**Background**

A consumer electronics brand sells flying cameras through retail chains and renegotiates its purchase prices every year. It wants a folding camera quadcopter for walkers and travellers, who carry it in a shoulder bag and fly it for a few minutes at a time. The maker runs its own moulding, board assembly and final assembly lines. It buys machined, pressed, cast, forged, sintered, wound, extruded and composite parts, rubber, optics, motors and cells from the usual suppliers.

**Goals**

- Fold and unfold by hand, without tools. Folded size at most 250 × 230 × 110 mm, propellers included.
- An arm let go within 20° of open must snap fully open by itself, and motor torque must not fold it.
- Hover for 21 minutes on an 11.1 V battery, at about 75 W.
- Full thrust of at least three times the weight, for use in wind.
- A steady 1080p picture. The camera looks from straight down to 25° above level, and corrects 30° of roll and 20° of yaw each way.
- Battery changed in the field without tools, and impossible to insert the wrong way round.

**Constraints**

- 20,000 a year.
- Take-off mass 660 g.
- Factory cost below US$100 with battery, remote control apart.
- On level ground the level camera clears the floor by 15 mm.
- Micro-USB plugs with a 10.6 × 8.5 mm overmould and microSD cards, 11 mm wide, must go in from outside.
- Dry weather, 0 to 40 °C.

**Design reasoning**

**What hover and wind ask of the rotors**

At 660 g the weight is 6.5 N, or 1.6 N a rotor in hover. Three times the weight means 4.9 N a rotor. I size for 6.5 N at 9,000 rpm, and that is the load case for every arm and hinge.

Large propellers save battery. Ideal hover power for four 220 mm discs is 27 W; with 180 mm discs it is 33 W. I take 220 mm. The motors on each side stand 244 mm apart, which leaves 24 mm between the tips.

One rotor at 6.5 N needs about 55 W of ideal power. A motor giving 0.09 N·m at 9,000 rpm delivers 85 W. A bought 1,100 rpm/V outrunner gives 8.7 mN·m per ampere, so it needs about 10.4 A. Four draw 42 A; a 2,600 mAh, 20 C pack can give 52 A. A gearbox would allow a smaller motor, but adds noise and wear, so the drive is direct.

**Two long arms on each side of a short body**

The front arms are 132 mm from hinge to rotor, the rear arms 104.5 mm. They have to lie along the same flank, so they must stack. The front arms fold back 117° at nose height, and their pods end level with the tail.

If a rear arm only swung forward, its hub would reach 58 mm above the ground and hit the front hinge, whose pin head hangs at 54 mm. So the rear arm must also turn over, with its motor downward. One slanted hinge could do both. But its bore, cam pocket and stops would lie askew in the moulds of hull and arm. I use a knuckle instead: it twists 177° about a level axis, and the arm swings 57° on it about an upright one. The price is a second hinge and one more step for the user.

**Hinges that find their own end**

A friction hinge can stop just short of open, and a latch can be forgotten. Each hinge therefore has two steel face cams, pressed together by a 75 N spring. The flanks rise 0.029 mm a degree, or 1.66 mm a radian, so at the stop they hold 75 × 1.66 = 125 N·mm before friction. The motor's reaction is 90 N·mm.

The twist hinge sees more. Thrust acts 57 mm behind its axis and makes 0.37 N·m, which no such detent would hold. The twist therefore opens in the direction in which thrust drives the knuckle into its stop.

Each drone needs twelve cams, 240,000 a year. Helical flanks are slow to mill, so the cams are metal injection moulded in 42CrMo4 and hardened. For the price, one cam and one spring serve both fold and swing; only the twist has its own.

**Carrying thrust into a plastic hull**

The tip moment of a front arm is 6.5 × 132 = 0.86 N·m. A pin standing only in the moulded shelf would load that thin wall in bending. A 1 mm stainless plate, screwed to the hull, holds the pin's upper end. The two supports are 20.5 mm apart and take about 42 N each. The spring keeps the arm seated against the plate up to about 4 N of thrust; beyond that it rocks within the pin's play.

At the rear, the two thrusts bend the roots in opposite senses, 0.65 N·m at each hull face. One moulding seats both twist hinges and bridges the battery, so these moments meet in its ribs and in the hull's floor, which ties its feet, and not in the flanks.

The hull is an open tub, which twists easily. The back cover closes it, with a screw at each corner. That decides the battery's way in: a pack dropped in from above would cut through this cover, so it slides in from the tail.

**Arms, covers and the price**

Carbon tubes with moulded ends would be lighter, but need bonding jigs and more pieces. At this volume and price the arms are PA6-GF30 mouldings: channels open below, with 1.3 mm walls that grow to 2.8 mm at the front root. At the notch where the front leads leave, bending stress is about 7.5 MPa (0.80 N·m over 107 mm³). Trebled for the notch's corners it is 23 MPa, against about 100 MPa for moist PA6-GF30. A glued strip closes each channel against twisting.

Covers and hull are PC-ABS, 1.2 and 1.5 mm thick, with about 1° of draft. Battery case, tray and board deck are a flame-retardant grade. Slides form the louvres, vents, ports and battery mouth.

**A camera that hangs still**

Geared servos would show their backlash in the picture. Three small brushless motors turn yaw, roll and pitch directly. If nothing balanced the camera, about 12 g at 15.5 mm would ask 1.8 mN·m of the roll motor, which is rated at 3 and peaks at 6; the pitch motor on the other side balances part of it. Die-cast A380 links, 2.2 mm thick, are about thirty times as stiff as the same shape in ABS. Pegs stop each axis 5° beyond its range.

The gimbal hangs from a plate on four silicone dampers. Its board sits on the same plate, so only a supply lead and one data ribbon cross the soft joint.

**Wires through moving joints**

Three 1.4 mm leads run inside each arm to the speed controllers on the power board. The front ones leave beside the hinge barrel and enter the hull through a pocket wall. The rear ones pass through the knuckle's hollow stop peg and slide in a long window as the arm swings. Gimbal leads run through 3.2 mm hollow shafts. The compass sits in the tail, far from the battery plug.

**Building and repairing it**

Flight board and tray go into the hull first, then the twist seat with both rear arms, built on the bench. The front arms are stacked on their standing pins and drawn down by the plates. Power board, gimbal, back cover and nose cover follow, then the belly cover and propellers. The belly hatch reaches every flight-board plug. The gimbal comes off by three screws, once nose cover and gimbal board are out.

**Check against the brief**

- Folding by hand: met, no hinge needs a tool; greased, an arm takes 0.23 N·m, at most 4 N at its motor.
- Folded size: met, about 225 × 200 × 98 mm with the blades laid back.
- Snapping open: to be tested. The flanks act over the last 27° of swing, 36.5° of twist and 55.5° of fold, but greased friction takes part of their push, and the twist must also lift the arm's weight. What push is left must first be worked out for each hinge; too little calls for a stronger spring or steeper flanks.
- Motor torque on the arms: met, 125 against 90 N·mm.
- Mass: missed. My piece-by-piece estimate is about 735 g. Some 75 g must go before release, first through lighter lift motors sized for 5.4 N a rotor, which leaves thrust at 3.3 times the weight. Which motor that is, how its height moves the blades, and what hull, covers and arms must lose besides have to be worked out.
- Hover: missed on paper. The pack holds 28.9 Wh, which is 23 minutes at 75 W. At 735 g the power may rise to about 88 W, which gives under 20 minutes. Back at 660 g, 21 minutes take 26.3 Wh; a test must show that the pack gives that much, and that the lighter motors hover on 75 W. Those 26.3 Wh are 91% of the nominal energy, so larger cells may be needed, and their added mass must then be saved elsewhere.
- Thrust: 26 N against 7.2 N, or 3.6 times; met on paper, to be tested.
- Camera travel: met, from 90° down to 30° up, 35° of roll and 25° of yaw each way. Steadiness, and whether blades show when it looks up, are to be tested. At 25° up, a view wider than about 50° takes in the front left disc, so the lens, whose angle isn't specified yet, must be chosen for that.
- Battery: met. Two pinch latches hold it, and an off-centre rib, 2 mm high where the pack has 0.5 mm of play, blocks it upside down or end for end.
- Ground clearance: met, about 18.9 mm under the lower roll stop. With roll on its stop and the lens straight down it is only about 3 mm.
- USB and card: met, openings of 11.5 × 9.4 and 13 × 3.6 mm.
- 0 to 40 °C: to be tested. Vents, louvres and a finned heat sink serve it. The boards' heat, and what the cells give at 0 °C, have to be worked out. Dry weather needs no seals.
- Volume: the processes suit it, but moulding and assembly hours for 20,000 aren't worked out yet; nearly every piece is moulded, cast, headed, stamped or bought.
- Cost: not costed; prices and assembly time must be summed against US$100 before release. Hand-folded hinges, moulded arms, shared cams and springs, and bought motors and camera serve it.

The twist cams are flat over the middle 104°, so a half-twisted rear arm can stay there, though it is plain to see. A propeller started like that could cut someone, so each knuckle carries a 2 mm magnet, and a Hall switch is glued behind the twist seat's wall. The magnet gives it about 20 mT on the open stop and 2 mT at 15° from it; the switch closes at 3 to 6 mT. Within those 15° the cam's flank and the thrust both drive the knuckle home. The flight controller starts no motor until both switches have closed, and a broken wire counts as not open. Once the motors run it ignores the switches, so that a bad contact cannot stop them in the air. Nothing senses the swing or the front arms' fold yet. A rear arm twisted open but still swung in would start with its blades in the tail cover, and a front arm left half folded would stand in the rear blades' way, so those hinges need switches too. At the middle of the compass board, 46 mm away, each magnet adds at most 6 µT, which stays the same in flight and is calibrated out.

The model still has the heavier lift motors and the 75 g that must go.

Weak spots still open: a drooping rear blade passes the tail cover by an estimated 3.5 mm. If blades can bend that far in gusts or hard landings, which is to be worked out, the cover's ears must be lowered. The frame's stiffness depends on the back cover's four screws; its twist with one loose needs a sum too.

design.py (build123d, millimetres) builds the pieces and their assembly, and ends with product, the parts list, where each made piece names the folder of its shop programs. Its other words: bodies: what moves as one, the first standing still; joins: how the copies of a body hold; joints: a tree, each at 0 in the pose drawn; stops: copies that meet at the end of a range; followers: pushed along until they touch; springs: their two ends; cables: drawn only; order: each copy with the way it comes from, and how far; show: about six seconds of the product at work; yearly: how many are made in a year; spec: the ratings, loads, sizes and flows of such a product; drives: what moves each axis; tools: tool points with their payload; balances: it walks, flies, swims or balances. Part 1 of 4:

FILE: design.py
"""The nose points to -y, the left side to +x."""

import math
from functools import cache

from build123d import *


# ---------------------------------------------------------------- mouldings and screws
WALL = 1.5  # hull
COVER_WALL = 1.2  # nose and back cover, which carry no arm
THIN = 1.3  # arms, tray and small shells
DRAFT = 1.0
BORE_DRAFT = 0.6  # ribs, bosses and pockets
SHUT_DRAFT = 3  # edges of notches, where a mould's halves shut on each other
CORNER_R, HULL_CORNER_R = 0.6, 0.75  # inside corners of the thin mouldings, and of the hull: half the wall
WEB_ROOT_R = 0.4  # less, so that the skin over a web does not sink
PLAY = 0.1
BOSS_D, PILOT_D, CLEAR_D, WELL_D = 4.4, 1.75, 2.4, 4.6  # for 2.2 mm thread-forming screws
SMALL_BOSS_D, SMALL_PILOT_D, SMALL_CLEAR_D, SMALL_WELL_D = 3.6, 1.4, 1.9, 3.6  # for 1.7 mm ones

# ---------------------------------------------------------------- nose cover and back cover
NOSE_ROOF = ((-125, 76.5), (-104, 79.6), (-85, 81.4), (-50, 82.4), (-20, 81.5), (0, 80.2))  # (y, z) along the middle
BACK_ROOF = ((-35, 80.8), (0, 78.8), (30, 75.8), (64, 71.5), (108, 65))
ROOF_CROWN_R = 600
SKIRT_Z = 57.5  # lower edge round the nose
HEAD_LEVELS = [(SKIRT_Z - 3, -116.5, -105.1, 0), (68.5, -116.2, -104.8, 0.3), (77.6, -104, -94, 0.6), (85, -94, -85, 3.5)]  # (z, y of the nose, y of its corners, inset of the sides)
HEAD_W, NOSE_CORNER_R = 46.7, 4.5
SHOULDER = [(HEAD_W, -42), (40.2, -22), (32.6, -13.2), (16, -8.2)]
HOOD = [(30.5, -125), (32, -62), (31, -45), (26.5, -33.5), (16, -28)]  # sunk panel in the nose
CHANNEL = [(18.5, -125), (15, -40), (14.5, 10), (11.8, 106)]  # shallow groove from nose to tail
HOOD_DEPTH, CHANNEL_DEPTH = 1.6, 0.9
HOOD_FOOT_Z, CHANNEL_FOOT_Z = 69, 73.4
SLOT_Y, SLOT_TOP_Z = (-59.5, -16.5), 74.6  # opening that each front arm swings in
BACK_ROWS = [(-30, 31.9, 79), (-5, 31.9, 77.2), (20, 31.9, 75), (40, 31.6, 72.8), (58, 28.6, 70.4), (78, 22.8, 67.6), (102, 17, 64)]  # (y, half width, z of the eave)
SEAM = [(-16.5, 50), (48, 45.6), (110, 45.6)]  # (y, z) between hull and back cover
TAIL_Y, TAIL_LEAN = 99.3, 6
DECK, DECK_H = [(33.3, -30), (33.3, 83.2), (31, 94), (27, 98), (22, TAIL_Y + 0.2)], 2.4  # the ledge along the seam, which widens into two ears
LOUVRE_W, LOUVRE_PITCH, LOUVRE_H, LOUVRE_LEAN, LOUVRE_FALL = 1.6, 3, 10, 0.18, 0.045
LOUVRE_BANKS = [(-8, 66, [1, 1, 1, 1, 0.8, 0.45]), (16, 65, [0.45, 0.8] + [1] * 11)]  # (first y, its middle z, heights)
COVER_RIBS_Y = (11.5,)
BUTTON_AT, BUTTON_W, BUTTON_R = (0, -18.5), 11, 2.5
BUTTON_FLANGE_Z, BUTTON_TOP_Z = 77.2, 80.4  # the cap lies under the skin, so that a hand round the hull does not press it
BUTTON_FLOAT = 0.4  # between its flange and the guide, so that no tolerance keeps the switch pressed
EAR_SCREW, EAR_SEAT_Z = (25.2, 90.5), SEAM[-1][1] + 1.2
# Two more ears reach under the nose cover. Screwed down at all four corners, the back cover closes the hull against twisting.
FRONT_EAR_SCREW, FRONT_EAR_D, FRONT_EAR_Z = (33.6, -22), 5.2, (73, SLOT_TOP_Z - PLAY)
FRONT_EAR_ROOT = [(31.8, -17), (31.4, -13.4), (28.8, -13.4), (28.8, -17.6)]  # on the inside of the cover's wall
TAIL_LENS, TAIL_LENS_Y = (-7, 7, 51, 54.5), 95.7  # window of the status lamps (x, x, z, z), and the back of its lens
NOSE_SCREWS, NOSE_BOSS_Z = [(37.5, -88), (38, -68)], 68

# ---------------------------------------------------------------- hull
BELLY_Z, RIM_Z = 10, 51
HULL_LOW = [(25, -56.9), (27.9, -53.4), (27.9, -24), (28.5, -17), (28.5, 44), (28.5, 48), (28.5, 82), (27.2, 91.5), (25, 95.9), (21.4, TAIL_Y - 0.8)]
HULL_KNEE = [(25.5, -57), (28.3, -53.5), (28.3, -24), (29, -17), (29, 43), (32.4, 47), (32.4, 83), (29.8, 93), (26.2, 97), (21.7, TAIL_Y - 0.7)]
HULL_RIM = [(28.5, -57.7), (31.8, -54), (31.8, -24), (33, -17), (33, 38), (33, 47), (33, 83), (30.8, 93.8), (26.8, 97.8), (22, TAIL_Y)]
KNEE_Z = 16
CHIN_LINE = [(-62, 21.2), (-43, 20.3), (-22, 13), (-8, 9.9), (0, 8)]  # (y, z)
CHIN_CORNER_R, CHIN_FILLET_END = 5, -28.5  # inside
SHELF_Z = 58.7  # underside of the nose
SHELF_TOP = SHELF_Z + WALL
POCKET_WALL = [(44.2, -59), (32.2, -50.7), (32.2, -24), (32.9, -18.2)]  # behind each front arm
POCKET_NOTCH = (-42, -31, 62.5)  # way for the leads: y, y, sill
VENT_X, VENT_W, VENT_Z = [-22 + 5.5 * k for k in range(9)], 2, (27, 36)
FOOT_AT, FOOT_SIZE, PAD_D, PAD_H = (24, 58.5), (6.8, 16), 5, 1
HATCH = [(23, -3.5), (23, 44.5), (17, 44.5), (17, 60)]  # belly opening, which lays bare every socket of the flight board
BELLY_COVER = [(24.5, -10), (24.5, 46), (19.5, 46), (19.5, 68)]
BELLY_SCREWS = [(20, -7), (9, 64)]
PORT_X = 26.8  # the mouths of both ports in the right flank
USB_Y, USB_SIZE = 20, (11.5, 9.4)  # passes the 10.6 x 8.5 overmould of a Micro-USB B plug
CARD_Y, CARD_SIZE = 3.3, (13, 3.6)  # passes a microSD card, 11 x 1, and a fingernail

# ---------------------------------------------------------------- folding hinges
PIN_D, PIN_HEAD_D, PIN_HEAD_H, PIN_END = 3.95, 6.4, 1, 1.6
STEEL_BORE, PIN_BORE = 4, 4.1  # for the pin: in cams and hinge plates, and in mouldings
RUNNING = 0.15  # play of a greased cam in a moulding
CLIP_GROOVE_D, CLIP_GROOVE_W, CLIP_D, CLIP_T = 3.2, 0.65, 7, 0.6  # DIN 6799 3.2
SWING_HEAD_H, SWING_SOCKET, SWING_THREAD, SWING_PITCH, THREAD_RELIEF = 1.6, (2.5, 1.4), (3, 3), 0.5, (2.3, 0.6)  # a shoulder screw: hexagon socket, M3 x 3 and its relief
INSERT_D, INSERT_L = 4, 3  # heat-set insert M3
CAM_AF, CAM_H = 9, 2
RAMP = 0.029  # mm of lift a degree: helical flanks of 26 degrees at the middle of a hinge cam's teeth
# A cam's teeth are (angle, inner radius, outer radius); crest and flank are degrees. A hinge has one crest in its range and stands on a flank at both stops.
HINGE_CAM = dict(teeth=[(15, 2.6, 4.3), (195, 2.6, 4.3)], crest=3, flank=65)  # fold and swing
TWIST_CAM = dict(teeth=[(0, 3.4, 4.35), (180, 2.2, 3.15)], crest=52, flank=45)  # two tracks, which repeat only after a whole turn
FOLD_RANGE, TWIST_RANGE, SWING_RANGE = 117, 177, 57
FOLD_CREST, TWIST_CREST, SWING_CREST = FOLD_RANGE / 2, TWIST_RANGE / 2, 30  # from the open stop; the swing's two hexagons are in line when it is open
FOLD_LIFT, TWIST_LIFT, SWING_LIFT = (RAMP * (crest - cam["crest"]) for cam, crest in ((HINGE_CAM, FOLD_CREST), (TWIST_CAM, TWIST_CREST), (HINGE_CAM, SWING_CREST)))
FOLD_PAIR, TWIST_PAIR, SWING_PAIR = (2 * (CAM_H + RAMP * cam["flank"]) - lift for cam, lift in ((HINGE_CAM, FOLD_LIFT), (TWIST_CAM, TWIST_LIFT), (HINGE_CAM, SWING_LIFT)))
FOLD_FLOOR, TWIST_FLOOR, SWING_FLOOR = 1.4, 1.4, 2.4  # behind each spring
SPRING_D, SPRING_WIRE = 8.4, 1.4
SPRING_FORCE = 75  # N on the stops; greased, an arm takes 0.23 N m to fold, and springs back from anywhere short of the crest
HINGE_SPRING_L, SWING_SPRING_L = 8.6, 11.7  # fitted: the short one in each twist, the long one in each fold and swing
# A steel plate, screwed to the hull, carries the top of each fold pin; the spring seats the arm against it up to two and a half times the thrust of hover.
HINGE_PLATE, HINGE_PLATE_R, HINGE_PLATE_T = [(35, -62.5), (42, -62.5), (44.2, -53), (44.2, -41.8), (22.5, -41.8), (22.5, -47.5)], 2, 1
HINGE_SCREWS, COLUMN_D, COLUMN_FILLET = [(38.5, -59.3), (25.6, -45)], 6, 0.3  # the column under the inner screw, and its fillets
FOLD_GRIP = HINGE_PLATE_T + FOLD_FLOOR + SWING_SPRING_L + FOLD_PAIR + WALL
TWIST_GRIP = TWIST_FLOOR + HINGE_SPRING_L + TWIST_PAIR + THIN
SWING_GRIP = SWING_FLOOR + SWING_SPRING_L + SWING_PAIR + PLAY

# ---------------------------------------------------------------- arms: s along the arm, z above the floor
ARM_W, ARM_CHAMFER, BARREL_D, POD_D = 11.4, 0.7, 12.8, 26.4
FRONT_PIVOT, FRONT_ANGLE, FRONT_L = (39, -47), -34.5, 132
FRONT_ROOT_Z = 74.15
HINGE_PLATE_Z, BARREL_CAP_D, BARREL_FOOT_DRAFT = 75.6, 11.2, 20  # the front barrel reaches from the shelf up into the nose cover
FRONT_CAM_Z = HINGE_PLATE_Z - FOLD_FLOOR - SWING_SPRING_L - FOLD_PAIR
FRONT_TOP = [(0, FRONT_ROOT_Z), (28, FRONT_ROOT_Z), (36, 79.8), (96, 77), (112, 69.2), (FRONT_L, 68)]
FRONT_BOTTOM = [(0, 61), (35, 61), (40, 59), (82, 58), (117, 54.5), (FRONT_L, 54.5)]
FRONT_SEAT_Z = 66.5
FRONT_COVER_SCREWS, FRONT_POD_SCREWS = (46, 100), (82, 205)  # s; degrees round the pod
REAR_PIVOT, REAR_ANGLE, REAR_L = (45, 65), 33, 104.5
REAR_CAM_Z = 18.8
REAR_ROOT_Z = REAR_CAM_Z + SWING_GRIP - PLAY
REAR_TOP = [(0, REAR_ROOT_Z), (11, REAR_ROOT_Z), (14, 42.3), (59, 38.6), (77, 30.4), (REAR_L, 29.8)]
REAR_BOTTOM = [(0, 21), (13, 21), (89, 17), (REAR_L, 17)]
REAR_SEAT_Z = 29
REAR_COVER_SCREWS, REAR_POD_SCREWS = (32,), (60, 300)
REAR_ROOT_L = (9.5, 13)  # the root block, and where it has narrowed to the arm
POD_RIM_H, POD_SCREW_R, DISH_H = 2.5, 8.8, 2.7
LEAD_NOTCH = (6.6, 11.4)  # s; the leads leave the arm here, on its rear side
FRONT_NOTCH_Z, REAR_WINDOW_Z = 70.5, (28, 33.6)
REAR_WINDOW_END = 17  # s; the leads slide 10 mm through this long window as the arm swings, and bow in the channel
POD_VENT, POD_STEP = (17.5, 13.8, 5), (17, 7, 1.6)  # on a rear arm, before its pod: the opening on top (from, to, width) and the step below (from, width, height)
ROOT_WALL, ROOT_END = 2.8, (28, 35)  # the front arm's walls where they meet the stops, and the s between which they thin again
HEEL = (6.4, 5.8, 7.8)  # the rear arm's open stop: its face toward the knuckle, and its two edges beside the pin
LENS_W, LENS_Z = 15.8, (56.3, 61.5)
LEG_AT = (1.7, -4.1)  # from the motor axis, along and across the arm
LEG_ROWS = [(52.5, 12.5, 9), (43, 9, 8.2), (PAD_H, 5.6, 5.4)]  # (z, along, across)
LAMP_SCREW, LAMP_BOARD_Z, LAMP_BOARD = (-2.5, 2.2), 58, (-5.8, 8.2, -3.2, 3.2, 0.8)
LEG_WALL = 1.1
STRIP_Z, STRIP = 14, (2.4, 0.6, 28)
LEAD_D, LEAD_PITCH, LEAD_T = 1.4, 1.5, 3.1  # motor leads, 0.5 mm2 fine strand in FEP, stacked along the rear wall of each arm

TWIST_Z = 31
KNUCKLE_X, KNUCKLE_W, KNUCKLE_Z = (33.4, 38.3), 24, (17.8, 45)
FORK_Z = (REAR_CAM_Z + CAM_H, REAR_ROOT_Z)
PEG_R, PEG_SPAN, PEG_D, PEG_BORE, PEG_L = 9, 20, 4.6, 2.2, 2.9  # oval stop peg; the motor leads lie side by side in its 2.2 x 5.3 bore
# One moulding is the seat of both rear arms: it bridges the battery and is screwed to the hull's floor at four corners.
SEAT_FACE_X, SEAT_W, SEAT_FLANGE_W, SEAT_SILL_Z = KNUCKLE_X[0] - PLAY, 26.4, 32.4, 17.5
SEAT_FLANGE_X = (29.3, 30.9)  # at the sill; it lies against the flank
SEAT_SCREWS = [(25.8, REAR_PIVOT[1] + side * 16.6) for side in (-1, 1)]
HANGER_W, HANGER_WALL = 12.4, 1.6  # the box that carries each barrel
BRIDGE_SPAN = (19.2, 21.2, 52.6, 77.8)  # (half width under it, half width over it, y, y) of the seat's plate over the battery
SEAT_RIBS, SEAT_RIB_Z = [(59.5, 25.8), (70.5, 22.6)], 54  # (y, half width)
LEAD_WINDOW = (21.6, 27.2, 54, 57.8)  # the rear motor leads rise here
# A magnet in each knuckle faces a Hall switch on the seat when the twist is open; without both, no motor starts.
MAGNET, MAGNET_AT, TWIST_SENSOR = (2, 1), (-9, 7), (3, 4, 1.5)  # diameter and height; place in the knuckle's frame; the sensor's size

# ---------------------------------------------------------------- lift motors and propellers
BELL_D, BELL_Z, BELL_SEAM_Z, MOTOR_H = 26, (3.1, 18.2), 15, 19.5
MOTOR_BASE_D, MOTOR_BASE_H, MOTOR_SCREW_R, MOTOR_LEAD_R = 22, 3, 8, 9  # three M2 holes on a 16 mm circle
STATOR_D, STATOR_Z, SHAFT_D = 22, (6.3, 13.3), 3
MOTOR_BEARING, MOTOR_BEARING_Z = (3, 7, 3), (0.9, 11.5)  # 683
HUB_D, HUB_H, HUB_PAD_H, HUB_SCREW_R, HUB_SCREW_Z, HUB_BAR_W = 21, 2, 3.5, 6.5, 2.3, 6.8
PIVOT_R, EYE_D, EYE_H, SLEEVE_D = 9, 8.4, 3.2, 4.6
BRIDGE_W, BRIDGE_H, BRIDGE_SEAT = 7, 2.4, 1.6
BLADE_PLAY = 0.1  # end play of a blade
BRIDGE_Z = HUB_PAD_H + EYE_H + BLADE_PLAY
NUT_AF, NUT_H, NUT_POCKET = 5, 2, 2.5  # ISO 4032 M2.5
NECK_END = 21.5
BLADE_ROWS = [(15, 3, 0, 3, 0, 1.6), (18.8, 3.9, 0, 4.1, -0.8, 2), (22, 6.6, 0.3, 8, -4.4, 2.4), (26, 9, 0.5, 12, -8.2, 2.4), (30, 10.2, 0.6, 13.9, -9.7, 2.3), (36, 10.2, 0.6, 13.8, -9.3, 2.1),
              (50, 9.3, 0.3, 12.3, -7.4, 1.8), (80, 7.3, -0.2, 9, -4.2, 1.4), (110, 5.4, -0.7, 6, -2.3, 1.1)]  # (radius, leading edge y and z, trailing edge y and z, thickness)
BLADE_CONE = 1.2  # degrees upward; at rest a blade droops most of this in its play, and a rear tip passes the ears by 3.5 mm
BLADE_STEP = 3.8  # between the sections that the blade is lofted through
BLADE_EDGE, BLADE_CAMBER = 0.8, 0.045  # edges that a mould fills
BLADE_RANGE = math.degrees(math.atan2(HUB_SCREW_R, -PIVOT_R) - math.asin((EYE_D + HUB_BAR_W) / 2 / math.hypot(PIVOT_R, HUB_SCREW_R)))
FOLDED_ROTOR = (-77, 10)  # turns the rear blades along their arms for folding
STOWED_BLADE, STOWED_ROTORS, SHOW_TURNS = 86, (-8.5, -13, 8.5, 6), 7
ROTOR_ANGLES = (47, 137.5, 134.5, 43)  # front left, front right, rear left, rear right

# ---------------------------------------------------------------- gimbal and camera
PITCH_Y, ROLL_Z, YAW_Y = -93.5, 29.5, -87
GIMBAL_MOTOR_D, GIMBAL_MOTOR_H, GIMBAL_SCREW_R, GIMBAL_BORE = 17, 8, 4.8, 3.2
GIMBAL_BEARING, GIMBAL_BEARING_Z = (4, 7, 2), (0.3, 3.4)  # MR74
LINK_T, LINK_HOLE_D, COLLAR_D, COLLAR_H = 2.2, 1.8, 20, 2
PITCH_SEAT_X, ROLL_SEAT_Y, YAW_SEAT_Z = -7, -70, 64.5  # the faces that the three stators are screwed to
ROLL_LINK = (ROLL_SEAT_Y - GIMBAL_MOTOR_H - PITCH_Y, -PITCH_SEAT_X)  # (reach, rise)
YAW_LINK = (YAW_SEAT_Z - GIMBAL_MOTOR_H - ROLL_Z, ROLL_SEAT_Y - YAW_Y)
LINK_LEAD_R, CABLE_BUSH, LEAD_BUSH = 11.6, (3.6, 3), (2.6, 2)  # silicone sleeving lines the links' cable holes: for several leads, and for one
GIMBAL_LEAD_D = 1.2  # six or seven wires of AWG 32, each 0.4 across
YAW_RANGE, ROLL_RANGE, PITCH_RANGE, OVERTRAVEL = 25, 35, (-90, 30), 5  # a hard stop stands OVERTRAVEL beyond each end of a range
STOP_R, STOP_D, STOP_L, LUG_T = 11.6, 2.6, 7.6, 1.8  # yaw and roll: a peg on the link, between two lugs beside the stator
PITCH_PEG, FIN_R, FIN_T = (4.2, 7, 6, 2.2), 9.7, 1.4  # pitch: a peg on the roll link (x, y of its tip, z, diameter), between two fins on the camera's neck
PLUG_SLOT = (3.4, 8)  # in the gimbal plate: the leads of the finished gimbal pass with their plugs
CAP_H = 6
CAMERA_X, CAMERA_D, CAMERA_Y, CAMERA_WINDOW_D, CAMERA_NECK_D = 15.5, 19.6, (-13.5, 8.5), 16.6, 15.2
CAMERA_SEAT = PITCH_SEAT_X + GIMBAL_MOTOR_H - CAMERA_X
CAMERA_GROOVES = [-10, -8, -6, -4]
CAMERA_TAB = [(-6, -6.4, 5), (-14, -5.8, 3), (-18, -4.6, 1.4), (-34, -4.3, 0.9)]  # (x, z, z) of the guard in front of the pitch motor
GUARD_STEP = (-14, 0.4)  # (x, depth) in its face
DAMPERS, DAMPER_NECK_D, DAMPER_BORE, DAMPER_H = [(23, -97), (23, -73)], 5, 3.4, 6
DAMPER_D, DAMPER_WALL = 8.8, 0.7  # hollow balls of 30 Shore A, whose bounce lies under the rotors' 78 Hz of hover
PLATE_Z = SHELF_TOP + DAMPER_H
GIMBAL_BOARD, GIMBAL_BOARD_Z, GIMBAL_BOARD_SCREWS = (-19, 19, -101, -66, 1), 71, [(15.5, -97.5), (15.5, -69.5)]

# ---------------------------------------------------------------- battery, tray and boards
BATTERY_W, BATTERY_Y, BATTERY_Z, CASE_WALL = 36.6, (-31, TAIL_Y + 0.7), (20, 45.3), 1.2
CASE_R, PROTECTION_Y = 1.5, BATTERY_Y[0] + CASE_WALL + CORNER_R  # the case's outer edges; the front of the protection board
CELL, CELL_Y = (33, 105, 7), -22.6
CELL_PAD = (30, 100, BATTERY_Z[1] - BATTERY_Z[0] - 2 * CASE_WALL - 3 * CELL[2])  # foam, 2.7 thick when free; it leaves the cells 9% to swell
LATCH_Z, LATCH_H, LATCH_TRAVEL, LATCH_SPRING_L, LATCH_SPRING_Y = 41, 6, 2.5, 12, 92
LATCH_SPRING_D, LATCH_WIRE = 4.5, 0.4
PARTITION_Y = 84.6
KEY_X, KEY_Y, KEY_W, KEY_H = 6, -25.5, 1.4, 2  # a rib under the pack runs in a gutter; upside down it meets the back cover
LEAD_IN, FINGER_TAB, FINGER_LIP = 0.9, 9, 1.4
WELD_W, WELD_RIDGE, WELD_TRAP = 0.7, 0.4, 0.2  # the lid is moulded with an energy director, which melts into a groove in the case's rim
BAY_PAD, BAY_PAD_Z = (24, 2, 10), 22.5  # foam, 3 thick when free; it holds the pack against its latches
GUIDES_Y, STOP_RIB_X = (-25, 38), (13.5, 14.7)
OVERPUSH = 0.4  # the pack goes this far past its latched place, so that both hooks spring out before it meets its stop
CONTACT_Z, CONTACT_X = 39, [-6, -3, 0, 3, 6]  # five blades at 3 mm pitch
TRAY_Y, TRAY_WALL_END, TRAY_TOP_Z = (BATTERY_Y[0] - BAY_PAD[1], TAIL_Y - 3), 50, 45.6
TRAY_FLOOR_Z, TRAY_SEAT = BATTERY_Z[0], 1.1
TRAY_GAP, TRAY_WINDOW_X, TRAY_WINDOWS = (-13, 32), (-14, 2), [(0, 28), (33, 61), (75, 90)]
TRAY_SCREWS, DECK_SCREWS = [(14.5, -7), (14.5, 68)], [(22.2, -25), (22.2, 43)]
POWER_BOARD, POWER_BOARD_Z, POWER_NOSE = (-25.5, 25.5, -54, 52, 1.6), 48.3, (21, -39.5)  # (x, x, y, y, thickness); it narrows between the front hinges
PLUG_Y, PLUG_HOLE_D, CONTACT_W, CONTACT_H = -36.5, 1.8, 17, 7
FLIGHT_BOARD, FLIGHT_BOARD_Z, PORT_TAB = (-20, 20, -12, 72, 1), 16.5, (PORT_X - 0.7, -4.5, 26.5)  # its parts face down; the USB socket's lip overhangs the tab
VIDEO_CHIP_Y, VIDEO_CHIP = 21.5, (18, 2)
SINK = (18, 24, 1.1, 3.3, 1.2, 6)  # width, length, base, height, fin, fins
COMPASS_BOARD, COMPASS_BOARD_Z, COMPASS_SCREW = (-15, 15, 72, 95.2, 1), 51, (11.5, 75.2)  # in the tail, 125 mm from the battery plug
COMPASS_SOCKET = (0, 77)
FLOW_CAMERA_Y, SONAR_AT, SONAR_D = 52, (10.5, 52), 9.8
GPS_BOARD, GPS_BOARD_Z, GPS_SCREWS = (-22, 22, -61, -11, 1), 69.5, [(18.5, -57.5), (18.5, -14.5)]
PATCH_Y, PATCH, PATCH_FEED = -43, (25, 4), 1.7
SWITCH_H, SWITCH_TRAVEL = 5, 0.25
BOARD_HOLE_D = 2.4
CHANNELS, PHASE_X, PHASE_Y = [(1, -6), (-1, -6), (1, 24), (-1, 24)], 16.6, (-12, -6, 0)  # the four speed controllers: (side, y), and their wire holes
POWER_SOCKETS = {"left lamp": (20.5, -34), "right lamp": (-20.5, -34), "gimbal": (-15.5, -41.5), "flight": (9, 47)}
FLIGHT_SOCKETS = {"power": (-13.9, 34.5), "compass": (-13.9, 19.5), "satellite": (-13.9, 2), "gimbal": (13.9, 33), "left antenna": (-15, 10.7), "right antenna": (15, 19)}
GIMBAL_SOCKETS = {"supply": (-8, -69.6), "link": (4, -69.6), "yaw": (-15.4, -89), "roll": (-15.4, -78), "pitch": (15.4, -89), "camera": (15.4, -78)}
SATELLITE_SOCKET, LAMP_PADS = (18.4, -27), [(2, -1.5), (2, 1.5)]

CUT = Mode.SUBTRACT
KEEP = Mode.INTERSECT
FAR = 150
UP = (Align.CENTER, Align.CENTER, Align.MIN)


# ================================================================ shapes that the pieces are built from
def lean(height, draft=DRAFT):
    return abs(height) * math.tan(math.radians(draft))


def polar(radius, angle, at=(0, 0)):
    return at[0] + radius * math.cos(math.radians(angle)), at[1] + radius * math.sin(math.radians(angle))


def pairs(points):
    """Each point and its twin on the right side."""
    return [(side * x, y) for x, y in points for side in (1, -1)]


def whole(half):
    """A closed outline from its left half, which runs from nose to tail."""
    return half + [(-x, y) for x, y in reversed(half)]


def rectangle(x0, x1, y0, y1):
    return [(x0, y0), (x1, y0), (x1, y1), (x0, y1)]


def hexagon(across_flats, turn=0):
    return [polar(across_flats / math.sqrt(3), turn + 60 * k) for k in range(6)]


def inset(outline, by):
    """The outline with each side moved inward."""
    ring = [Vector(*p) for p in outline]
    sense = math.copysign(1, sum(a.cross(b).Z for a, b in zip(ring, ring[1:] + ring[:1])))
    normals = [Vector(0, 0, sense).cross(b - a).normalized() for a, b in zip(ring, ring[1:] + ring[:1])]
    return [tuple(p + (m + n) * (by / (1 + m.dot(n))))[:2] for p, m, n in zip(ring, normals[-1:] + normals, normals)]


def height_at(line, s):
    (s0, z0), (s1, z1) = next((pair for pair in zip(line, line[1:]) if s <= pair[1][0]), line[-2:])
    return z0 + (z1 - z0) * (s - s0) / (s1 - s0)


def faceted(levels):
    """A solid with flat facets through levels of (z, outline)."""
    rings = [[Vector(x, y, z) for x, y in outline] for z, outline in levels]
    facets = [rings[0], rings[-1]]
    for low, high in zip(rings, rings[1:]):
        for a, b, c, d in zip(low, low[1:] + low[:1], high[1:] + high[:1], high):
            if abs((b - a).cross(c - a).normalized().dot(d - a)) < 1e-8:
                facets.append([a, b, c, d])
            else:
                facets += [[a, b, c], [a, c, d]] if a.X + b.X > 0 else [[a, b, d], [b, c, d]]
    return Solid(Shell([Face(Wire.make_polygon(corners)) for corners in facets])).fix()


def prism(outline, z0, z1, draft=DRAFT):
    """The outline at z0, narrowing toward z1; a negative draft widens it."""
    return faceted([(z0, outline), (z1, inset(outline, lean(z1 - z0, draft)))])


def post(d, z0, z1, draft=BORE_DRAFT, at=(0, 0)):
    """A round post of diameter d at z0, narrowing toward z1; a negative draft widens it."""
    base = Plane((*at, z0), x_dir=(1, 0, 0), z_dir=(0, 0, z1 - z0))
    return Solid.make_cone(d / 2, d / 2 - lean(z1 - z0, draft), abs(z1 - z0), base) if draft else Solid.make_cylinder(d / 2, abs(z1 - z0), base)


def posts(d, z0, z1, places, draft=BORE_DRAFT):
    return [post(d, z0, z1, draft, at) for at in places]


def block(x0, x1, y0, y1, z0, z1):
    return Solid.make_box(abs(x1 - x0), abs(y1 - y0), abs(z1 - z0), Plane((min(x0, x1), min(y0, y1), min(z0, z1))))


def across_x(outline, x0=-FAR, x1=FAR):
    """An outline in (y, z), drawn out from x0 to x1."""
    return Solid.extrude(Face(Wire.make_polygon([(x0, y, z) for y, z in outline])), (x1 - x0, 0, 0))


def across_y(outline, y0=-FAR, y1=FAR):
    """An outline in (x, z), drawn out from y0 to y1."""
    return Solid.extrude(Face(Wire.make_polygon([(x, y0, z) for x, z in outline])), (0, y1 - y0, 0))


def turned(profile):
    """A profile in (radius, z), revolved."""
    return Solid.revolve(Face(Wire.make_polygon([(r, 0, z) for r, z in profile])), 360, Axis.Z)


def both_sides(*solids):
    return [twin for solid in solids for twin in (solid, solid.mirror(Plane.YZ))]


def right_hand(left):
    with BuildPart() as right:
        add(left)
        mirror(about=Plane.XZ, mode=Mode.REPLACE)
    return right.part


def cam_pocket(floor_z, mouth_z, turn=0, play=PLAY):
    return prism(hexagon(CAM_AF + play, turn), floor_z, mouth_z, -BORE_DRAFT)


def spring_pocket(cam_z, lift, mouth_z, floor_z):
    """A hexagon for the sliding cam, whose back lies at cam_z and rises by lift, and a round bore behind it for the spring."""
    step_z = cam_z + math.copysign(lift + 3 * PLAY, floor_z - cam_z)
    return [cam_pocket(step_z, mouth_z, play=RUNNING), post(CAM_AF, step_z, floor_z)]


def cam_turn(cam, crest):
    """The angle between the hexagons of a fixed and a sliding cam whose crests meet after a turn of crest."""
    return crest - 2 * cam["teeth"][0][0]


def below_top(solid):
    """Its edges, but for those round its highest face."""
    return solid.edges() - solid.faces().sort_by(Axis.Z)[-1].edges()


def rounded_tub(solid, radius):
    """The solid with all edges rounded but those of its top."""
    return solid.fillet(radius, below_top(solid))


def inside_corners(edges, where=lambda middle: True):
    """Those of the edges that lie in an inside corner, and whose middle is where asked."""
    return [edge for edge in edges if where(edge @ 0.5) and edge.is_interior]


def edges_at(part, places):
    """The edge whose middle is nearest to each place, and its twin on the right side."""
    return [min(part.edges(), key=lambda edge: (edge @ 0.5 - Vector(side * x, y, z)).length) for x, y, z in places for side in (1, -1)]


def rooted(solid, z, radius, way=1):
    """The solid with a fillet all round where it stands on a wall at z; way is -1 if it hangs from it."""
    wall = block(-FAR, FAR, -FAR, FAR, z, z - way * FAR)
    with BuildPart() as standing:
        add([solid, wall])
        fillet([edge for wire in standing.faces().filter_by_position(Axis.Z, z - 0.01, z + 0.01).sort_by(SortBy.AREA)[-1].inner_wires() for edge in wire.edges()], radius)
        add(wall, mode=CUT)
    return standing.part


def rounded_plate(outline, radius, z0, z1):
    with BuildPart() as plate:
        with BuildSketch(Plane.XY.offset(z0)) as plan:
            Polygon(*outline, align=None)
            fillet(plan.vertices(), radius)
        extrude(amount=z1 - z0, dir=(0, 0, 1))
    return plate.part


# ================================================================ covers
@cache
def under_roof(line, depth):
    """All that lies under a crowned roof, lowered by depth."""
    half = HEAD_W + 8
    ridge = Edge.make_spline([Vector(0, y, z - depth) for y, z in line])
    crown = [Vector(x, 0, -x * x / (2 * ROOF_CROWN_R)) for x in (half * k / 3 for k in range(-3, 4))]
    roof = Face.make_surface_from_array_of_points([[ridge @ (k / 12) + point for point in crown] for k in range(13)], tol=0.005)
    return Solid.extrude(roof, (0, 0, -60))


def head_outline(z, nose_y, corner_y, side_inset, depth, nose_depth):
    sides = inset(whole([(HEAD_W, corner_y)] + SHOULDER), side_inset + depth)
    sides[0], sides[-1] = ((x, corner_y + nose_depth) for x, _ in (sides[0], sides[-1]))
    corners = [Vector(x, y, z) for x, y in sides]
    plan = Face(Wire([*(Edge.make_line(a, b) for a, b in zip(corners, corners[1:])), Edge.make_three_point_arc(corners[-1], (0, nose_y + nose_depth, z), corners[0])]))
    return plan.fillet_2d(NOSE_CORNER_R - depth, plan.vertices().sort_by(Axis.Y)[:2]).outer_wire()


@cache
def head(depth):
    """The broad nose and its shoulders, depth under the skin."""
    sink = [depth, 0.5 * depth, 0.6 * depth, 0.6 * depth]
    return Solid.make_loft([head_outline(z - down, *sizes, depth, depth) for (z, *sizes), down in zip(HEAD_LEVELS, sink)], ruled=True) & under_roof(NOSE_ROOF, depth)


def sunk(plan, foot, depth):
    """The room of a sunk panel, whose edge slopes out at the roof."""
    outline = inset(whole(plan), -depth)
    return faceted([(foot - depth, inset(outline, 0.9)), (76.2 - depth, inset(outline, 0.7)), (86 - depth, inset(outline, -2))])


@cache
def nose_body(depth, radius=0.0):
    """The nose cover as a solid, depth under its skin; its eave and the foot of its hood are rounded by radius."""
    hood, channel = sunk(HOOD, HOOD_FOOT_Z, depth), sunk(CHANNEL, CHANNEL_FOOT_Z, depth)
    with BuildPart() as body:
        add(head(depth))
        if radius:
            fillet(body.faces().sort_by(Axis.Z)[-1].edges(), radius)
        add(hood - head(depth + HOOD_DEPTH), mode=CUT)
        add((channel & hood) - head(depth + HOOD_DEPTH + CHANNEL_DEPTH), mode=CUT)
        add((channel & block(-FAR, FAR, -40, FAR, 0, FAR)) - under_roof(NOSE_ROOF, depth + CHANNEL_DEPTH), mode=CUT)
        if radius:
            across = [edge for edge in body.edges() if abs((edge @ 0.5).X) < PLAY and (edge @ 0.5).Z > SKIRT_Z]
            fillet([pick(across, key=lambda edge: (edge @ 0.5).Y + (edge @ 0.5).Z) for pick in (min, max)], radius)  # the hood's foot and the channel's end
    return body.part


def below_nose():
    """What lies under the nose cover's stepped edge."""
    return across_x([(-FAR, 0), (FAR, 0), (FAR, SLOT_TOP_Z), (SLOT_Y[0] + 1, SLOT_TOP_Z), (SLOT_Y[0], SKIRT_Z), (-FAR, SKIRT_Z)])


def below_seam(lift=0.0, nose_z=None):
    """What lies under the seam of hull and back cover; ahead of it, what lies under nose_z."""
    (y, z), nose_z = SEAM[0], nose_z or SEAM[0][1] + lift
    ahead = [(y - lean(nose_z - z, 2) * (nose_z > z + lift), nose_z)] * (nose_z > z + lift)
    return across_x([(-FAR, 0), (FAR, 0), (FAR, SEAM[-1][1] + lift), *[(y, z + lift) for y, z in SEAM[-2::-1]], *ahead, (-FAR, nose_z)])


@cache
def back_body(depth):
    """The waist and the tapering tail with a flared foot and a chamfered eave, on their ledge; depth under the skin."""
    sections, seam_z = [], SEAM[-1][1]
    for y, half, eave in BACK_ROWS:
        w, top = half - depth, eave - 0.4 * depth
        foot = [(w + 1.1, seam_z - 2), (w + (0.9 if not depth else 0.4), 50.5 - y / 30), (w, 55 - y / 30)]
        sections.append(Wire.make_polygon([(x, y, z) for x, z in whole(foot + [(w - 0.5, top), (w - 6.5, top + 6)])]))
    tail_y = TAIL_Y - depth
    tail = [(-FAR, 30), (tail_y, 30), (tail_y, seam_z - 1), (tail_y - lean(45, TAIL_LEAN), seam_z + 44), (-FAR, seam_z + 44)]
    with BuildPart() as body:
        add(Solid.make_loft(sections) & under_roof(BACK_ROOF, depth) & across_x(tail))
        add(prism(inset(whole(DECK), depth), seam_z - 3, 60) & below_seam(DECK_H - depth))
        add(sunk(CHANNEL, 60, depth) - under_roof(BACK_ROOF, depth + CHANNEL_DEPTH), mode=CUT)
    return body.part


def nose_room():
    """Where the nose cover lies over the back cover's front end."""
    return prism(inset(whole([(HEAD_W, -60)] + SHOULDER), 0.15), SLOT_TOP_Z - PLAY, 90, -3)


def louvres():
    slots = []
    for first, middle, heights in LOUVRE_BANKS:
        for k, share in enumerate(heights):
            y, z, h, w = first + k * LOUVRE_PITCH, middle - k * LOUVRE_PITCH * LOUVRE_FALL, share * LOUVRE_H / 2, LOUVRE_W / 2
            slots.append(across_x([(y - w - h * LOUVRE_LEAN, z - h), (y + w - h * LOUVRE_LEAN, z - h), (y + w + h * LOUVRE_LEAN, z + h), (y - w + h * LOUVRE_LEAN, z + h)], 27, 36))
    return slots


def rounded_square(width, radius, z0, z1, draft):
    """The button's outline at z0, narrowing toward z1; a negative draft widens it."""
    with BuildPart() as solid:
        for z, less in ((z0, 0), (z1, lean(z1 - z0, draft))):
            with BuildSketch(Plane.XY.offset(z)):
                with Locations(BUTTON_AT):
                    RectangleRounded(width - 2 * less, width - 2 * less, radius - less)
        loft(ruled=True)
    return solid.part


def make_nose_cover():
    gps_top = GPS_BOARD_Z + GPS_BOARD[4]
    with BuildPart() as inside:
        add(posts(BOSS_D, NOSE_BOSS_Z, 86, pairs(NOSE_SCREWS), -BORE_DRAFT))
        (x0, y0), (x1, y1) = NOSE_SCREWS
        webs = [[(x0 - 0.5, y0), (x0 + 0.5, y0), (x1 + 0.5, y1), (x1 - 0.5, y1)], *(rectangle(x, HEAD_W, y - 0.5, y + 0.5) for x, y in NOSE_SCREWS)]
        add(both_sides(*(prism(web, NOSE_BOSS_Z + 0.5, 86, -BORE_DRAFT) for web in webs)))
        fillet([edge for edge in inside.edges(Select.NEW) if edge.length > BOSS_D], CORNER_R)
        add(posts(BOSS_D, gps_top, 86, pairs(GPS_SCREWS), -BORE_DRAFT))
        add(posts(PILOT_D, NOSE_BOSS_Z, NOSE_BOSS_Z + 9.6, pairs(NOSE_SCREWS)), mode=CUT)
        add(posts(PILOT_D, gps_top, gps_top + 7, pairs(GPS_SCREWS)), mode=CUT)
        add(rounded_square(BUTTON_W + 2.8, BUTTON_R + 1.3, BUTTON_FLANGE_Z + BUTTON_FLOAT, 86, -BORE_DRAFT))  # button guide
        add(nose_body(COVER_WALL / 2), mode=KEEP)
    with BuildPart() as cover:
        add(nose_body(0))
        add(nose_body(COVER_WALL, CORNER_R), mode=CUT)
        add(below_nose(), mode=CUT)
        add(inside.part)
        fillet([edge for edge in cover.edges(Select.NEW) if abs((edge @ 0.5).X) > HOOD[1][0] and (edge @ 0.5).Z > NOSE_BOSS_Z + 1], WEB_ROOT_R)
        add(button_opening(), mode=CUT)
    return cover.part


def button_opening():
    return rounded_square(BUTTON_W + 0.5, BUTTON_R + 0.25, BUTTON_FLANGE_Z - 1, 86, DRAFT)


def front_ear():
    r = FRONT_EAR_D / 2
    with BuildPart() as ear:
        with BuildSketch(Plane.XY.offset(FRONT_EAR_Z[1])):
            Polygon(polar(r - PLAY, 210, FRONT_EAR_SCREW), polar(r - PLAY, 45, FRONT_EAR_SCREW), *FRONT_EAR_ROOT, align=None)
            with Locations(FRONT_EAR_SCREW):
                Circle(r)
                Circle(CLEAR_D / 2, mode=CUT)
        extrude(amount=FRONT_EAR_Z[0] - FRONT_EAR_Z[1], taper=DRAFT)
    return ear.part


def make_back_cover():
    ears, seam_z = pairs([EAR_SCREW]), SEAM[-1][1]
    with BuildPart() as ribs:  # they locate the cover inside the hull's rim
        for y in COVER_RIBS_Y:
            z = height_at(SEAM, y)
            add(both_sides(prism(rectangle(28.9, 31, y - 0.45, y + 0.45), z - 1.8, 80, -BORE_DRAFT)))
        add(back_body(COVER_WALL / 2), mode=KEEP)
    with BuildPart() as room:
        add(back_body(COVER_WALL))
        tail = max(room.faces(), key=lambda face: face.area * face.normal_at().Y)
        fillet([edge for edge in tail.edges() if edge.length > 4 and edge.center().Z > seam_z + DECK_H], CORNER_R)
    with BuildPart() as cover:
        add(back_body(0))
        add(room.part, mode=CUT)
        add([below_seam(nose_z=SLOT_TOP_Z - PLAY), nose_room()], mode=CUT)
        add([ribs.part, *both_sides(front_ear())])
        add(posts(WELL_D + 2, seam_z, seam_z + 1.5, ears, 0))
        add(posts(WELL_D, EAR_SEAT_Z, seam_z + 4, ears, -DRAFT) + posts(CLEAR_D, seam_z, EAR_SEAT_Z, ears, 0), mode=CUT)
        add([*both_sides(*louvres()), tail_window(PLAY / 2, FAR)], mode=CUT)
    return cover.part


def tail_window(grow, end_y):
    return across_y(inset(rectangle(*TAIL_LENS), -grow), TAIL_LENS_Y, end_y)


def make_tail_lens():
    ahead_of_skin = lambda depth: across_x([(0, 45), *((TAIL_Y - depth - lean(z - SEAM[-1][1] + 1, TAIL_LEAN), z) for z in (45, 60)), (0, 60)])
    with BuildPart() as lens:
        add(tail_window(0, FAR) & ahead_of_skin(0))
        add(tail_window(1, FAR) & ahead_of_skin(COVER_WALL))  # flange behind the wall
    return lens.part


def make_button():
    stem_z = GPS_BOARD_Z + GPS_BOARD[4] + SWITCH_H
    with BuildPart() as button:
        add(rounded_square(BUTTON_W + 2, BUTTON_R + 1, BUTTON_FLANGE_Z - 1, BUTTON_FLANGE_Z, 0))
        add(rounded_square(BUTTON_W, BUTTON_R, BUTTON_FLANGE_Z, BUTTON_TOP_Z, 1.5))
        add(rounded_square(BUTTON_W - 2.4, BUTTON_R - 1, BUTTON_FLANGE_Z - 1, BUTTON_TOP_Z - 1.5, 1.5), mode=CUT)
        add(post(2.6, stem_z, BUTTON_TOP_Z - 1, -DRAFT, BUTTON_AT))
        add(post(8.4, BUTTON_TOP_Z, BUTTON_TOP_Z - 0.3, 60, BUTTON_AT), mode=CUT)  # finger dish
    return button.part


# ================================================================ hull
def under_chin(depth):
    with BuildPart() as air:
        with BuildSketch(Plane.YZ) as chin:
            Polygon(*[(y, z + 1.05 * depth) for y, z in CHIN_LINE], (CHIN_LINE[-1][0], 0), (CHIN_LINE[0][0], 0), align=None)
            fillet([v for v in chin.vertices() if CHIN_LINE[0][0] < v.X < CHIN_LINE[-2][0]], 30)
        extrude(amount=FAR, both=True)
    return air.part


@cache
def hull_body(depth):
    """The tub as a solid, depth under its skin."""
    low, knee, rim = (inset(whole(half), depth) for half in (HULL_LOW, HULL_KNEE, HULL_RIM))
    top = SHELF_TOP + depth
    tub = faceted([(BELLY_Z + depth, inset(low, 1.2 - 0.5 * depth)), (BELLY_Z + 1.5 + 0.5 * depth, low), (KNEE_Z + 0.4 * depth, knee), (RIM_Z, rim), (top, inset(rim, -lean(top - RIM_Z)))])
    return tub - under_chin(depth)


def above_hull():
    """What lies over the hull's stepped rim."""
    (y, z), rest = SEAM[0], SEAM[1:-1]
    return across_x([(y - 0.2, z), (y, z), *rest, (FAR, SEAM[-1][1]), (FAR, 100), (y - 0.2 - lean(100 - z, 2), 100)])


def seat_notch(grow=0.0):
    """Outline (y, z) of the twist seat's face, which fills a notch in the flank."""
    y, w, top = REAR_PIVOT[1], SEAT_W / 2 + grow, SEAM[-1][1] + 10 * grow
    return [(y - w, SEAT_SILL_Z), (y + w, SEAT_SILL_Z), (y + w + lean(top - SEAT_SILL_Z, SHUT_DRAFT), top), (y - w - lean(top - SEAT_SILL_Z, SHUT_DRAFT), top)]


def battery_mouth():
    """The opening in the tail, with its lead-in and keyway."""
    w, floor = BATTERY_W / 2 + 0.4, TRAY_FLOOR_Z - 2 * PLAY
    mouth = across_y([(-w, floor), (w, floor), (w + lean(31), floor + 31), (-w - lean(31), floor + 31)], TAIL_Y - 4, FAR)
    lead_in = across_x([(TAIL_Y - 1.5, floor), (TAIL_Y - 0.3, floor - 1.2), (FAR, floor - 1.2), (FAR, floor + 1), (TAIL_Y - 1.5, floor + 1)], -w, w)
    return mouth.fuse(lead_in, keyway(0.3, TAIL_Y - 4, FAR))


def hull_notches():
    """The openings that run up through the rim of the flanks: twist seats and lead ways."""
    y0, y1, sill = POCKET_NOTCH
    leads = across_x([(y0, sill), (y1, sill), (y1 + 1, 80), (y0 - 1, 80)], 28, 35)
    return both_sides(across_x(seat_notch(PLAY), SEAT_FLANGE_X[1] - 0.5, SEAT_FLANGE_X[1] + 6), leads)


def chin_vents():
    return [block(x - VENT_W / 2, x + VENT_W / 2, -60, -55, *VENT_Z) for x in VENT_X]


def keyway(play, y0, y1):
    """The battery's key with play all round."""
    w, low, high = KEY_W / 2 + play, BATTERY_Z[0] - KEY_H - play, BATTERY_Z[0] + 0.5
    return across_y([(KEY_X - w, low), (KEY_X + w, low), (KEY_X + w + lean(high - low, 2), high), (KEY_X - w - lean(high - low, 2), high)], y0, y1)


def port_openings():
    """For the USB plug and the memory card."""
    z = FLIGHT_BOARD_Z - FLIGHT_BOARD[4] - 1.2
    return [block(-32, 0.3 - PORT_X, y - w / 2, y + w / 2, z - h / 2, z + h / 2) for y, (w, h) in ((USB_Y, USB_SIZE), (CARD_Y, CARD_SIZE))]


def foot(depth):
    (x, y), (w, length) = FOOT_AT, FOOT_SIZE
    top, sole = rectangle(x - w / 2, x + w / 2, y - length / 2 - 1, y + length / 2), rectangle(x - w / 2 + 0.5, x + w / 2 - 0.5, y - length / 2 + 1.5, y + length / 2 - 1)
    return faceted([(PAD_H + depth, inset(sole, depth)), (BELLY_Z + 0.6 + 2 * depth, inset(top, depth))])


def arm_half_width(z, bottom_line):
    return ARM_W / 2 - lean(z - bottom_line[-1][1])


def chin_fillets():
    """Inside the tub's front: up both corners, and where the chin meets the walls."""
    knee, rim = (rectangle(WALL - half[1][0], half[1][0] - WALL, half[0][1] + WALL, CHIN_FILLET_END) for half in (HULL_KNEE, HULL_RIM))
    square = faceted([(KNEE_Z + 0.4 * WALL, knee), (RIM_Z, rim)])
    with BuildPart() as room:
        add(square)
        fillet([edge for edge in room.edges() if abs(edge.center().X) > 1 and edge.center().Y < HULL_KNEE[1][1]], CHIN_CORNER_R)
        add(under_chin(WALL), mode=CUT)
        fillet([edge for edge in room.edges(Select.NEW) if edge.center().Y < CHIN_FILLET_END - 1], HULL_CORNER_R)
    return square - under_chin(WALL) - room.part


def hull_bosses(d, top, root, places, draft=BORE_DRAFT):
    """Bosses of diameter d at their top, filleted where they stand on the hull."""
    boss = rooted(post(d, top, root, -draft), root, CORNER_R)
    return [boss.moved(Pos(at)) for at in places]

def make_hull():
    floor, pivots, ears = BELLY_Z + WALL, pairs([FRONT_PIVOT]), pairs([EAR_SCREW])
    ear_top, board_z = EAR_SEAT_Z - 1.2, FLIGHT_BOARD_Z - FLIGHT_BOARD[4]
    front_ears, front_ear_top = pairs([FRONT_EAR_SCREW]), FRONT_EAR_Z[0]
    at_pivot = lambda angle: Location((*FRONT_PIVOT, 0), angle)
    t = arm_half_width(height_at(FRONT_BOTTOM, 10), FRONT_BOTTOM) - 0.01
    open_stop = [(7.6, -t), (11.8, -t), (11.8, -6), (10.8, -8), (9.6, -12), (7.6, -12)]  # (s, across)
    folded_stop = [(20, t), (24, t), (24, t + 1.5), (23, t + 1.5), (23, t + 4.4), (21, t + 4.4), (21, t + 1.5), (20, t + 1.5)]
    (column_x, column_y), cam_floor = HINGE_SCREWS[1], FRONT_CAM_Z - WALL
    columns = pairs([(column_x, column_y)])
    with BuildPart() as shelf:  # underside of the nose, with an ear under each front arm
        extrude(Face(head_outline(SHELF_Z, *HEAD_LEVELS[0][1:], COVER_WALL + 0.35, COVER_WALL + 0.45)), WALL, dir=(0, 0, 1))
        add(block(-FAR, FAR, SLOT_Y[0] + 1, FAR, 0, FAR), mode=CUT)
        add(prism(whole([(HEAD_W - 0.4, SLOT_Y[0] + 0.5), (HEAD_W - 0.4, SHOULDER[0][1]), (SHOULDER[1][0] - 0.4, SHOULDER[1][1]), (33.3, SLOT_Y[1] - 1.2)]), SHELF_Z, SHELF_TOP, 0))
    over_shelf = extrude(shelf.faces().sort_by(Axis.Z)[0], FAR, both=True)
    with BuildPart() as inside:
        add(hull_bosses(BOSS_D, SEAT_SILL_Z, floor, pairs(SEAT_SCREWS)))
        add(both_sides(*(prism(rectangle(x0, 32.6, y - 0.6, y + 0.6), floor - 1, SEAT_SILL_Z - 0.3, BORE_DRAFT) for x0, y in SEAT_SCREWS)))
        add(posts(COLUMN_D, SHELF_TOP, floor - 1, columns, -BORE_DRAFT))  # for the hinge plates
        add(both_sides(prism(rectangle(column_x, 31.5, column_y - 0.9, column_y + 0.9), floor - 1, SHELF_TOP, BORE_DRAFT)))
        add(hull_bosses(BOSS_D + 1.2, ear_top - 7.5, floor, ears) + posts(BOSS_D, ear_top, ear_top - 8, ears, -BORE_DRAFT))
        add(hull_bosses(BOSS_D, board_z, floor, pairs(TRAY_SCREWS)))
        add(hull_bosses(SMALL_BOSS_D, BELLY_Z + 5, floor, pairs(BELLY_SCREWS)))
        add(chin_fillets())
        add(hull_body(WALL / 2), mode=KEEP)
    with BuildPart() as hull:
        add(hull_body(0))
        add([shelf.part, rooted(prism(whole(HULL_RIM), RIM_Z, SHELF_TOP, -DRAFT), SHELF_Z, HULL_CORNER_R, -1) & over_shelf])
        add(both_sides(foot(0), rooted(foot(0), BELLY_Z, HULL_CORNER_R, -1) & block(0, FOOT_AT[0] + FOOT_SIZE[0] / 2 - 0.5, 0, FAR, 0, FAR)))
        inner = [(x - dx, y - dy) for (x, y), (dx, dy) in zip(POCKET_WALL, [(0, 1.8), (WALL, 0.8), (WALL, 0), (WALL - 0.3, 0)])]
        add(both_sides(rooted(prism(POCKET_WALL + inner[::-1], SHELF_TOP, FRONT_ROOT_Z, BORE_DRAFT), SHELF_TOP, HULL_CORNER_R) & over_shelf))
        add(hull_body(WALL), mode=CUT)
        add(both_sides(rounded_tub(foot(THIN), CORNER_R)), mode=CUT)
        add(above_hull(), mode=CUT)
        add(inside.part)
        add([battery_mouth(), *hull_notches()], mode=CUT)
        # seats of the back cover's front ears
        add(both_sides(prism(rectangle(28, 37, FRONT_EAR_SCREW[1] - FRONT_EAR_D / 2 - 0.4, SLOT_Y[1]), front_ear_top, 80, -SHUT_DRAFT)), mode=CUT)
        add(posts(BOSS_D, front_ear_top, SHELF_TOP, front_ears, -BORE_DRAFT))
        add(posts(PILOT_D, front_ear_top, front_ear_top - 7, front_ears) + posts(BOSS_D / 2, front_ear_top - 8.5, SHELF_Z - 1, front_ears, -BORE_DRAFT), mode=CUT)
        # front hinges: cam seats, bosses for the hinge plates and a stop at each end of the fold
        add(posts(BARREL_D - 0.4, SHELF_Z, cam_floor, pivots, 2))
        add(both_sides(prism(rectangle(31.4, FRONT_PIVOT[0], FRONT_PIVOT[1] - 3, FRONT_PIVOT[1] + 3), SHELF_Z, cam_floor + 0.3, 2)))
        add(posts(BOSS_D, HINGE_PLATE_Z, SHELF_TOP, pairs(HINGE_SCREWS), -BORE_DRAFT))
        add(both_sides(prism(rectangle(column_x, 31.5, column_y - 0.6, column_y + 0.6), SHELF_TOP, FRONT_ROOT_Z - 0.5, BORE_DRAFT)))
        add(both_sides(prism(rectangle(-1.8, 1.8, 0, 2.6), SHELF_TOP, FRONT_ROOT_Z, BORE_DRAFT).moved(Location((*HINGE_SCREWS[0], 0), FRONT_ANGLE))))  # joins the outer boss to the pocket wall
        add(posts(PILOT_D, HINGE_PLATE_Z, HINGE_PLATE_Z - 7, pairs(HINGE_SCREWS)) + posts(BOSS_D - 1.9, HINGE_PLATE_Z - 8.5, SHELF_Z - 1, pairs(HINGE_SCREWS), -BORE_DRAFT), mode=CUT)
        add(posts(COLUMN_D - 2.2, SHELF_Z, 0, columns, -BORE_DRAFT), mode=CUT)
        for outline, angle, height in ((open_stop, FRONT_ANGLE, 4.6), (folded_stop, FRONT_ANGLE + FOLD_RANGE, 3)):
            add(both_sides(prism(outline, SHELF_TOP, SHELF_TOP + height, BORE_DRAFT).moved(at_pivot(angle))))
        add(both_sides(cam_pocket(FRONT_CAM_Z, FRONT_BOTTOM[0][1]).moved(at_pivot(FRONT_ANGLE + cam_turn(HINGE_CAM, FOLD_CREST)))), mode=CUT)
        add(posts(STEEL_BORE, cam_floor, FRONT_CAM_Z, pivots, 0), mode=CUT)
        # screw wells, gimbal opening and damper holes
        add(hull_bosses(WELL_D + 2.4, NOSE_BOSS_Z, SHELF_TOP, pairs(NOSE_SCREWS), DRAFT))
        add(posts(WELL_D, NOSE_BOSS_Z - WALL, SHELF_Z, pairs(NOSE_SCREWS), -DRAFT) + posts(CLEAR_D, NOSE_BOSS_Z - WALL, NOSE_BOSS_Z, pairs(NOSE_SCREWS), 0), mode=CUT)
        add([post(2 * STOP_R + 6, SHELF_Z, SHELF_TOP, 0, (0, YAW_Y)), *posts(DAMPER_NECK_D, SHELF_Z, SHELF_TOP, pairs(DAMPERS), 0)], mode=CUT)
        add(posts(PILOT_D, ear_top, ear_top - 7, ears) + posts(BOSS_D - 1.2, ear_top - 9, 0, ears, -BORE_DRAFT), mode=CUT)
        add(posts(PILOT_D, board_z, board_z - 4.9, pairs(TRAY_SCREWS)) + posts(SMALL_PILOT_D, BELLY_Z, BELLY_Z + 4.1, pairs(BELLY_SCREWS)), mode=CUT)
        add(posts(PILOT_D, SEAT_SILL_Z, SEAT_SILL_Z - 5.9, pairs(SEAT_SCREWS)), mode=CUT)
        add(hatch(0, BELLY_Z - 1, floor + 1), mode=CUT)
        add([*chin_vents(), *port_openings()], mode=CUT)
        # upright corners: at the step in each flank, in the pocket walls, and where the columns run into the flanks
        fillet(edges_at(hull.part, [(HULL_KNEE[5][0] - WALL, HULL_KNEE[5][1], TWIST_Z), (*POCKET_WALL[1], (SHELF_TOP + FRONT_ROOT_Z) / 2)]), HULL_CORNER_R)
        fillet(edges_at(hull.part, [(*polar(COLUMN_D / 2, angle, (column_x, column_y)), (KNEE_Z + RIM_Z) / 2 - 4) for angle in (-45, 45)]), COLUMN_FILLET)
    return hull.part


def hatch(depth, z0, z1):
    return rounded_plate(inset(whole(HATCH), depth), 2, z0, z1)


def make_belly_cover():
    with BuildPart() as cover:
        add(rounded_plate(whole(BELLY_COVER), 2, BELLY_Z - WALL, BELLY_Z))
        chamfer(cover.faces().sort_by(Axis.Z)[0].edges(), 0.6)
        add(hatch(0.15, BELLY_Z, BELLY_Z + 1.2) - hatch(1.35, BELLY_Z, BELLY_Z + 1.2))  # locating lip
        with BuildSketch(Plane.XY.offset(BELLY_Z - WALL)):
            with Locations((0, VIDEO_CHIP_Y + 2)):
                with GridLocations(3.6, 12, 8, 3):
                    SlotOverall(9.5, 1.6, rotation=90)  # vents under the heat sink
            with Locations(*pairs([SONAR_AT])):
                Circle(SONAR_D / 2 + 0.4)
            with Locations((0, FLOW_CAMERA_Y)):
                Circle(3)
            with Locations(*pairs(BELLY_SCREWS)):
                Circle(SMALL_CLEAR_D / 2)
        extrude(amount=WALL, mode=CUT)
    return cover.part


# ================================================================ arms
FRONT = dict(length=FRONT_L, top=FRONT_TOP, bottom=FRONT_BOTTOM, seat=FRONT_SEAT_Z, cover_screws=FRONT_COVER_SCREWS, pod_screws=FRONT_POD_SCREWS, cam_z=FRONT_CAM_Z + FOLD_PAIR, lift=FOLD_LIFT, floor=FOLD_FLOOR, barrel_top=HINGE_PLATE_Z)
REAR = dict(length=REAR_L, top=REAR_TOP, bottom=REAR_BOTTOM, seat=REAR_SEAT_Z, cover_screws=REAR_COVER_SCREWS, pod_screws=REAR_POD_SCREWS, cam_z=REAR_CAM_Z + SWING_PAIR, lift=SWING_LIFT, floor=SWING_FLOOR, barrel_top=REAR_ROOT_Z)
CUP_H = 2.7  # a screw's cup in a wire cover


def under_arm(arm, lift=0.0):
    """What lies under the arm's lower edge."""
    line = [(-FAR, arm["bottom"][0][1]), *arm["bottom"][1:-1], (2 * FAR, arm["bottom"][-1][1])]
    return across_y([(s, z + lift) for s, z in line] + [(2 * FAR, -20), (-FAR, -20)])


def beam(arm, depth, start):
    """The arm between start and the pod's wall as a solid, depth under its skin."""
    foot_z, end = arm["bottom"][-1][1], arm["length"] - (POD_D / 2 - 1.5 if not depth else POD_D / 2 + 0.4)
    w = ARM_W / 2 - depth + lean(1)
    with BuildPart() as solid:
        with BuildSketch(Plane.XZ) as side:
            Polygon(*[(s, z - 1.1 * depth) for s, z in arm["top"]], (arm["length"], foot_z - 1), (0, foot_z - 1), align=None)
            fillet([v for v in side.vertices() if 50 < v.X < arm["length"]], 25)
            fillet([v for v in side.vertices() if 0 < v.X < 40], 2)
        extrude(amount=ARM_W, both=True)
        add(prism(rectangle(start, end, -w, w), foot_z - 1, 90), mode=KEEP)
        shoulders = [e for e in solid.edges() if (e @ 0).Y * (e @ 1).Y > 0 and min((e @ 0).Z, (e @ 1).Z) > foot_z]
        if not depth:
            chamfer(shoulders, ARM_CHAMFER)
        elif depth == THIN:
            fillet(shoulders, CORNER_R)
    return solid.part
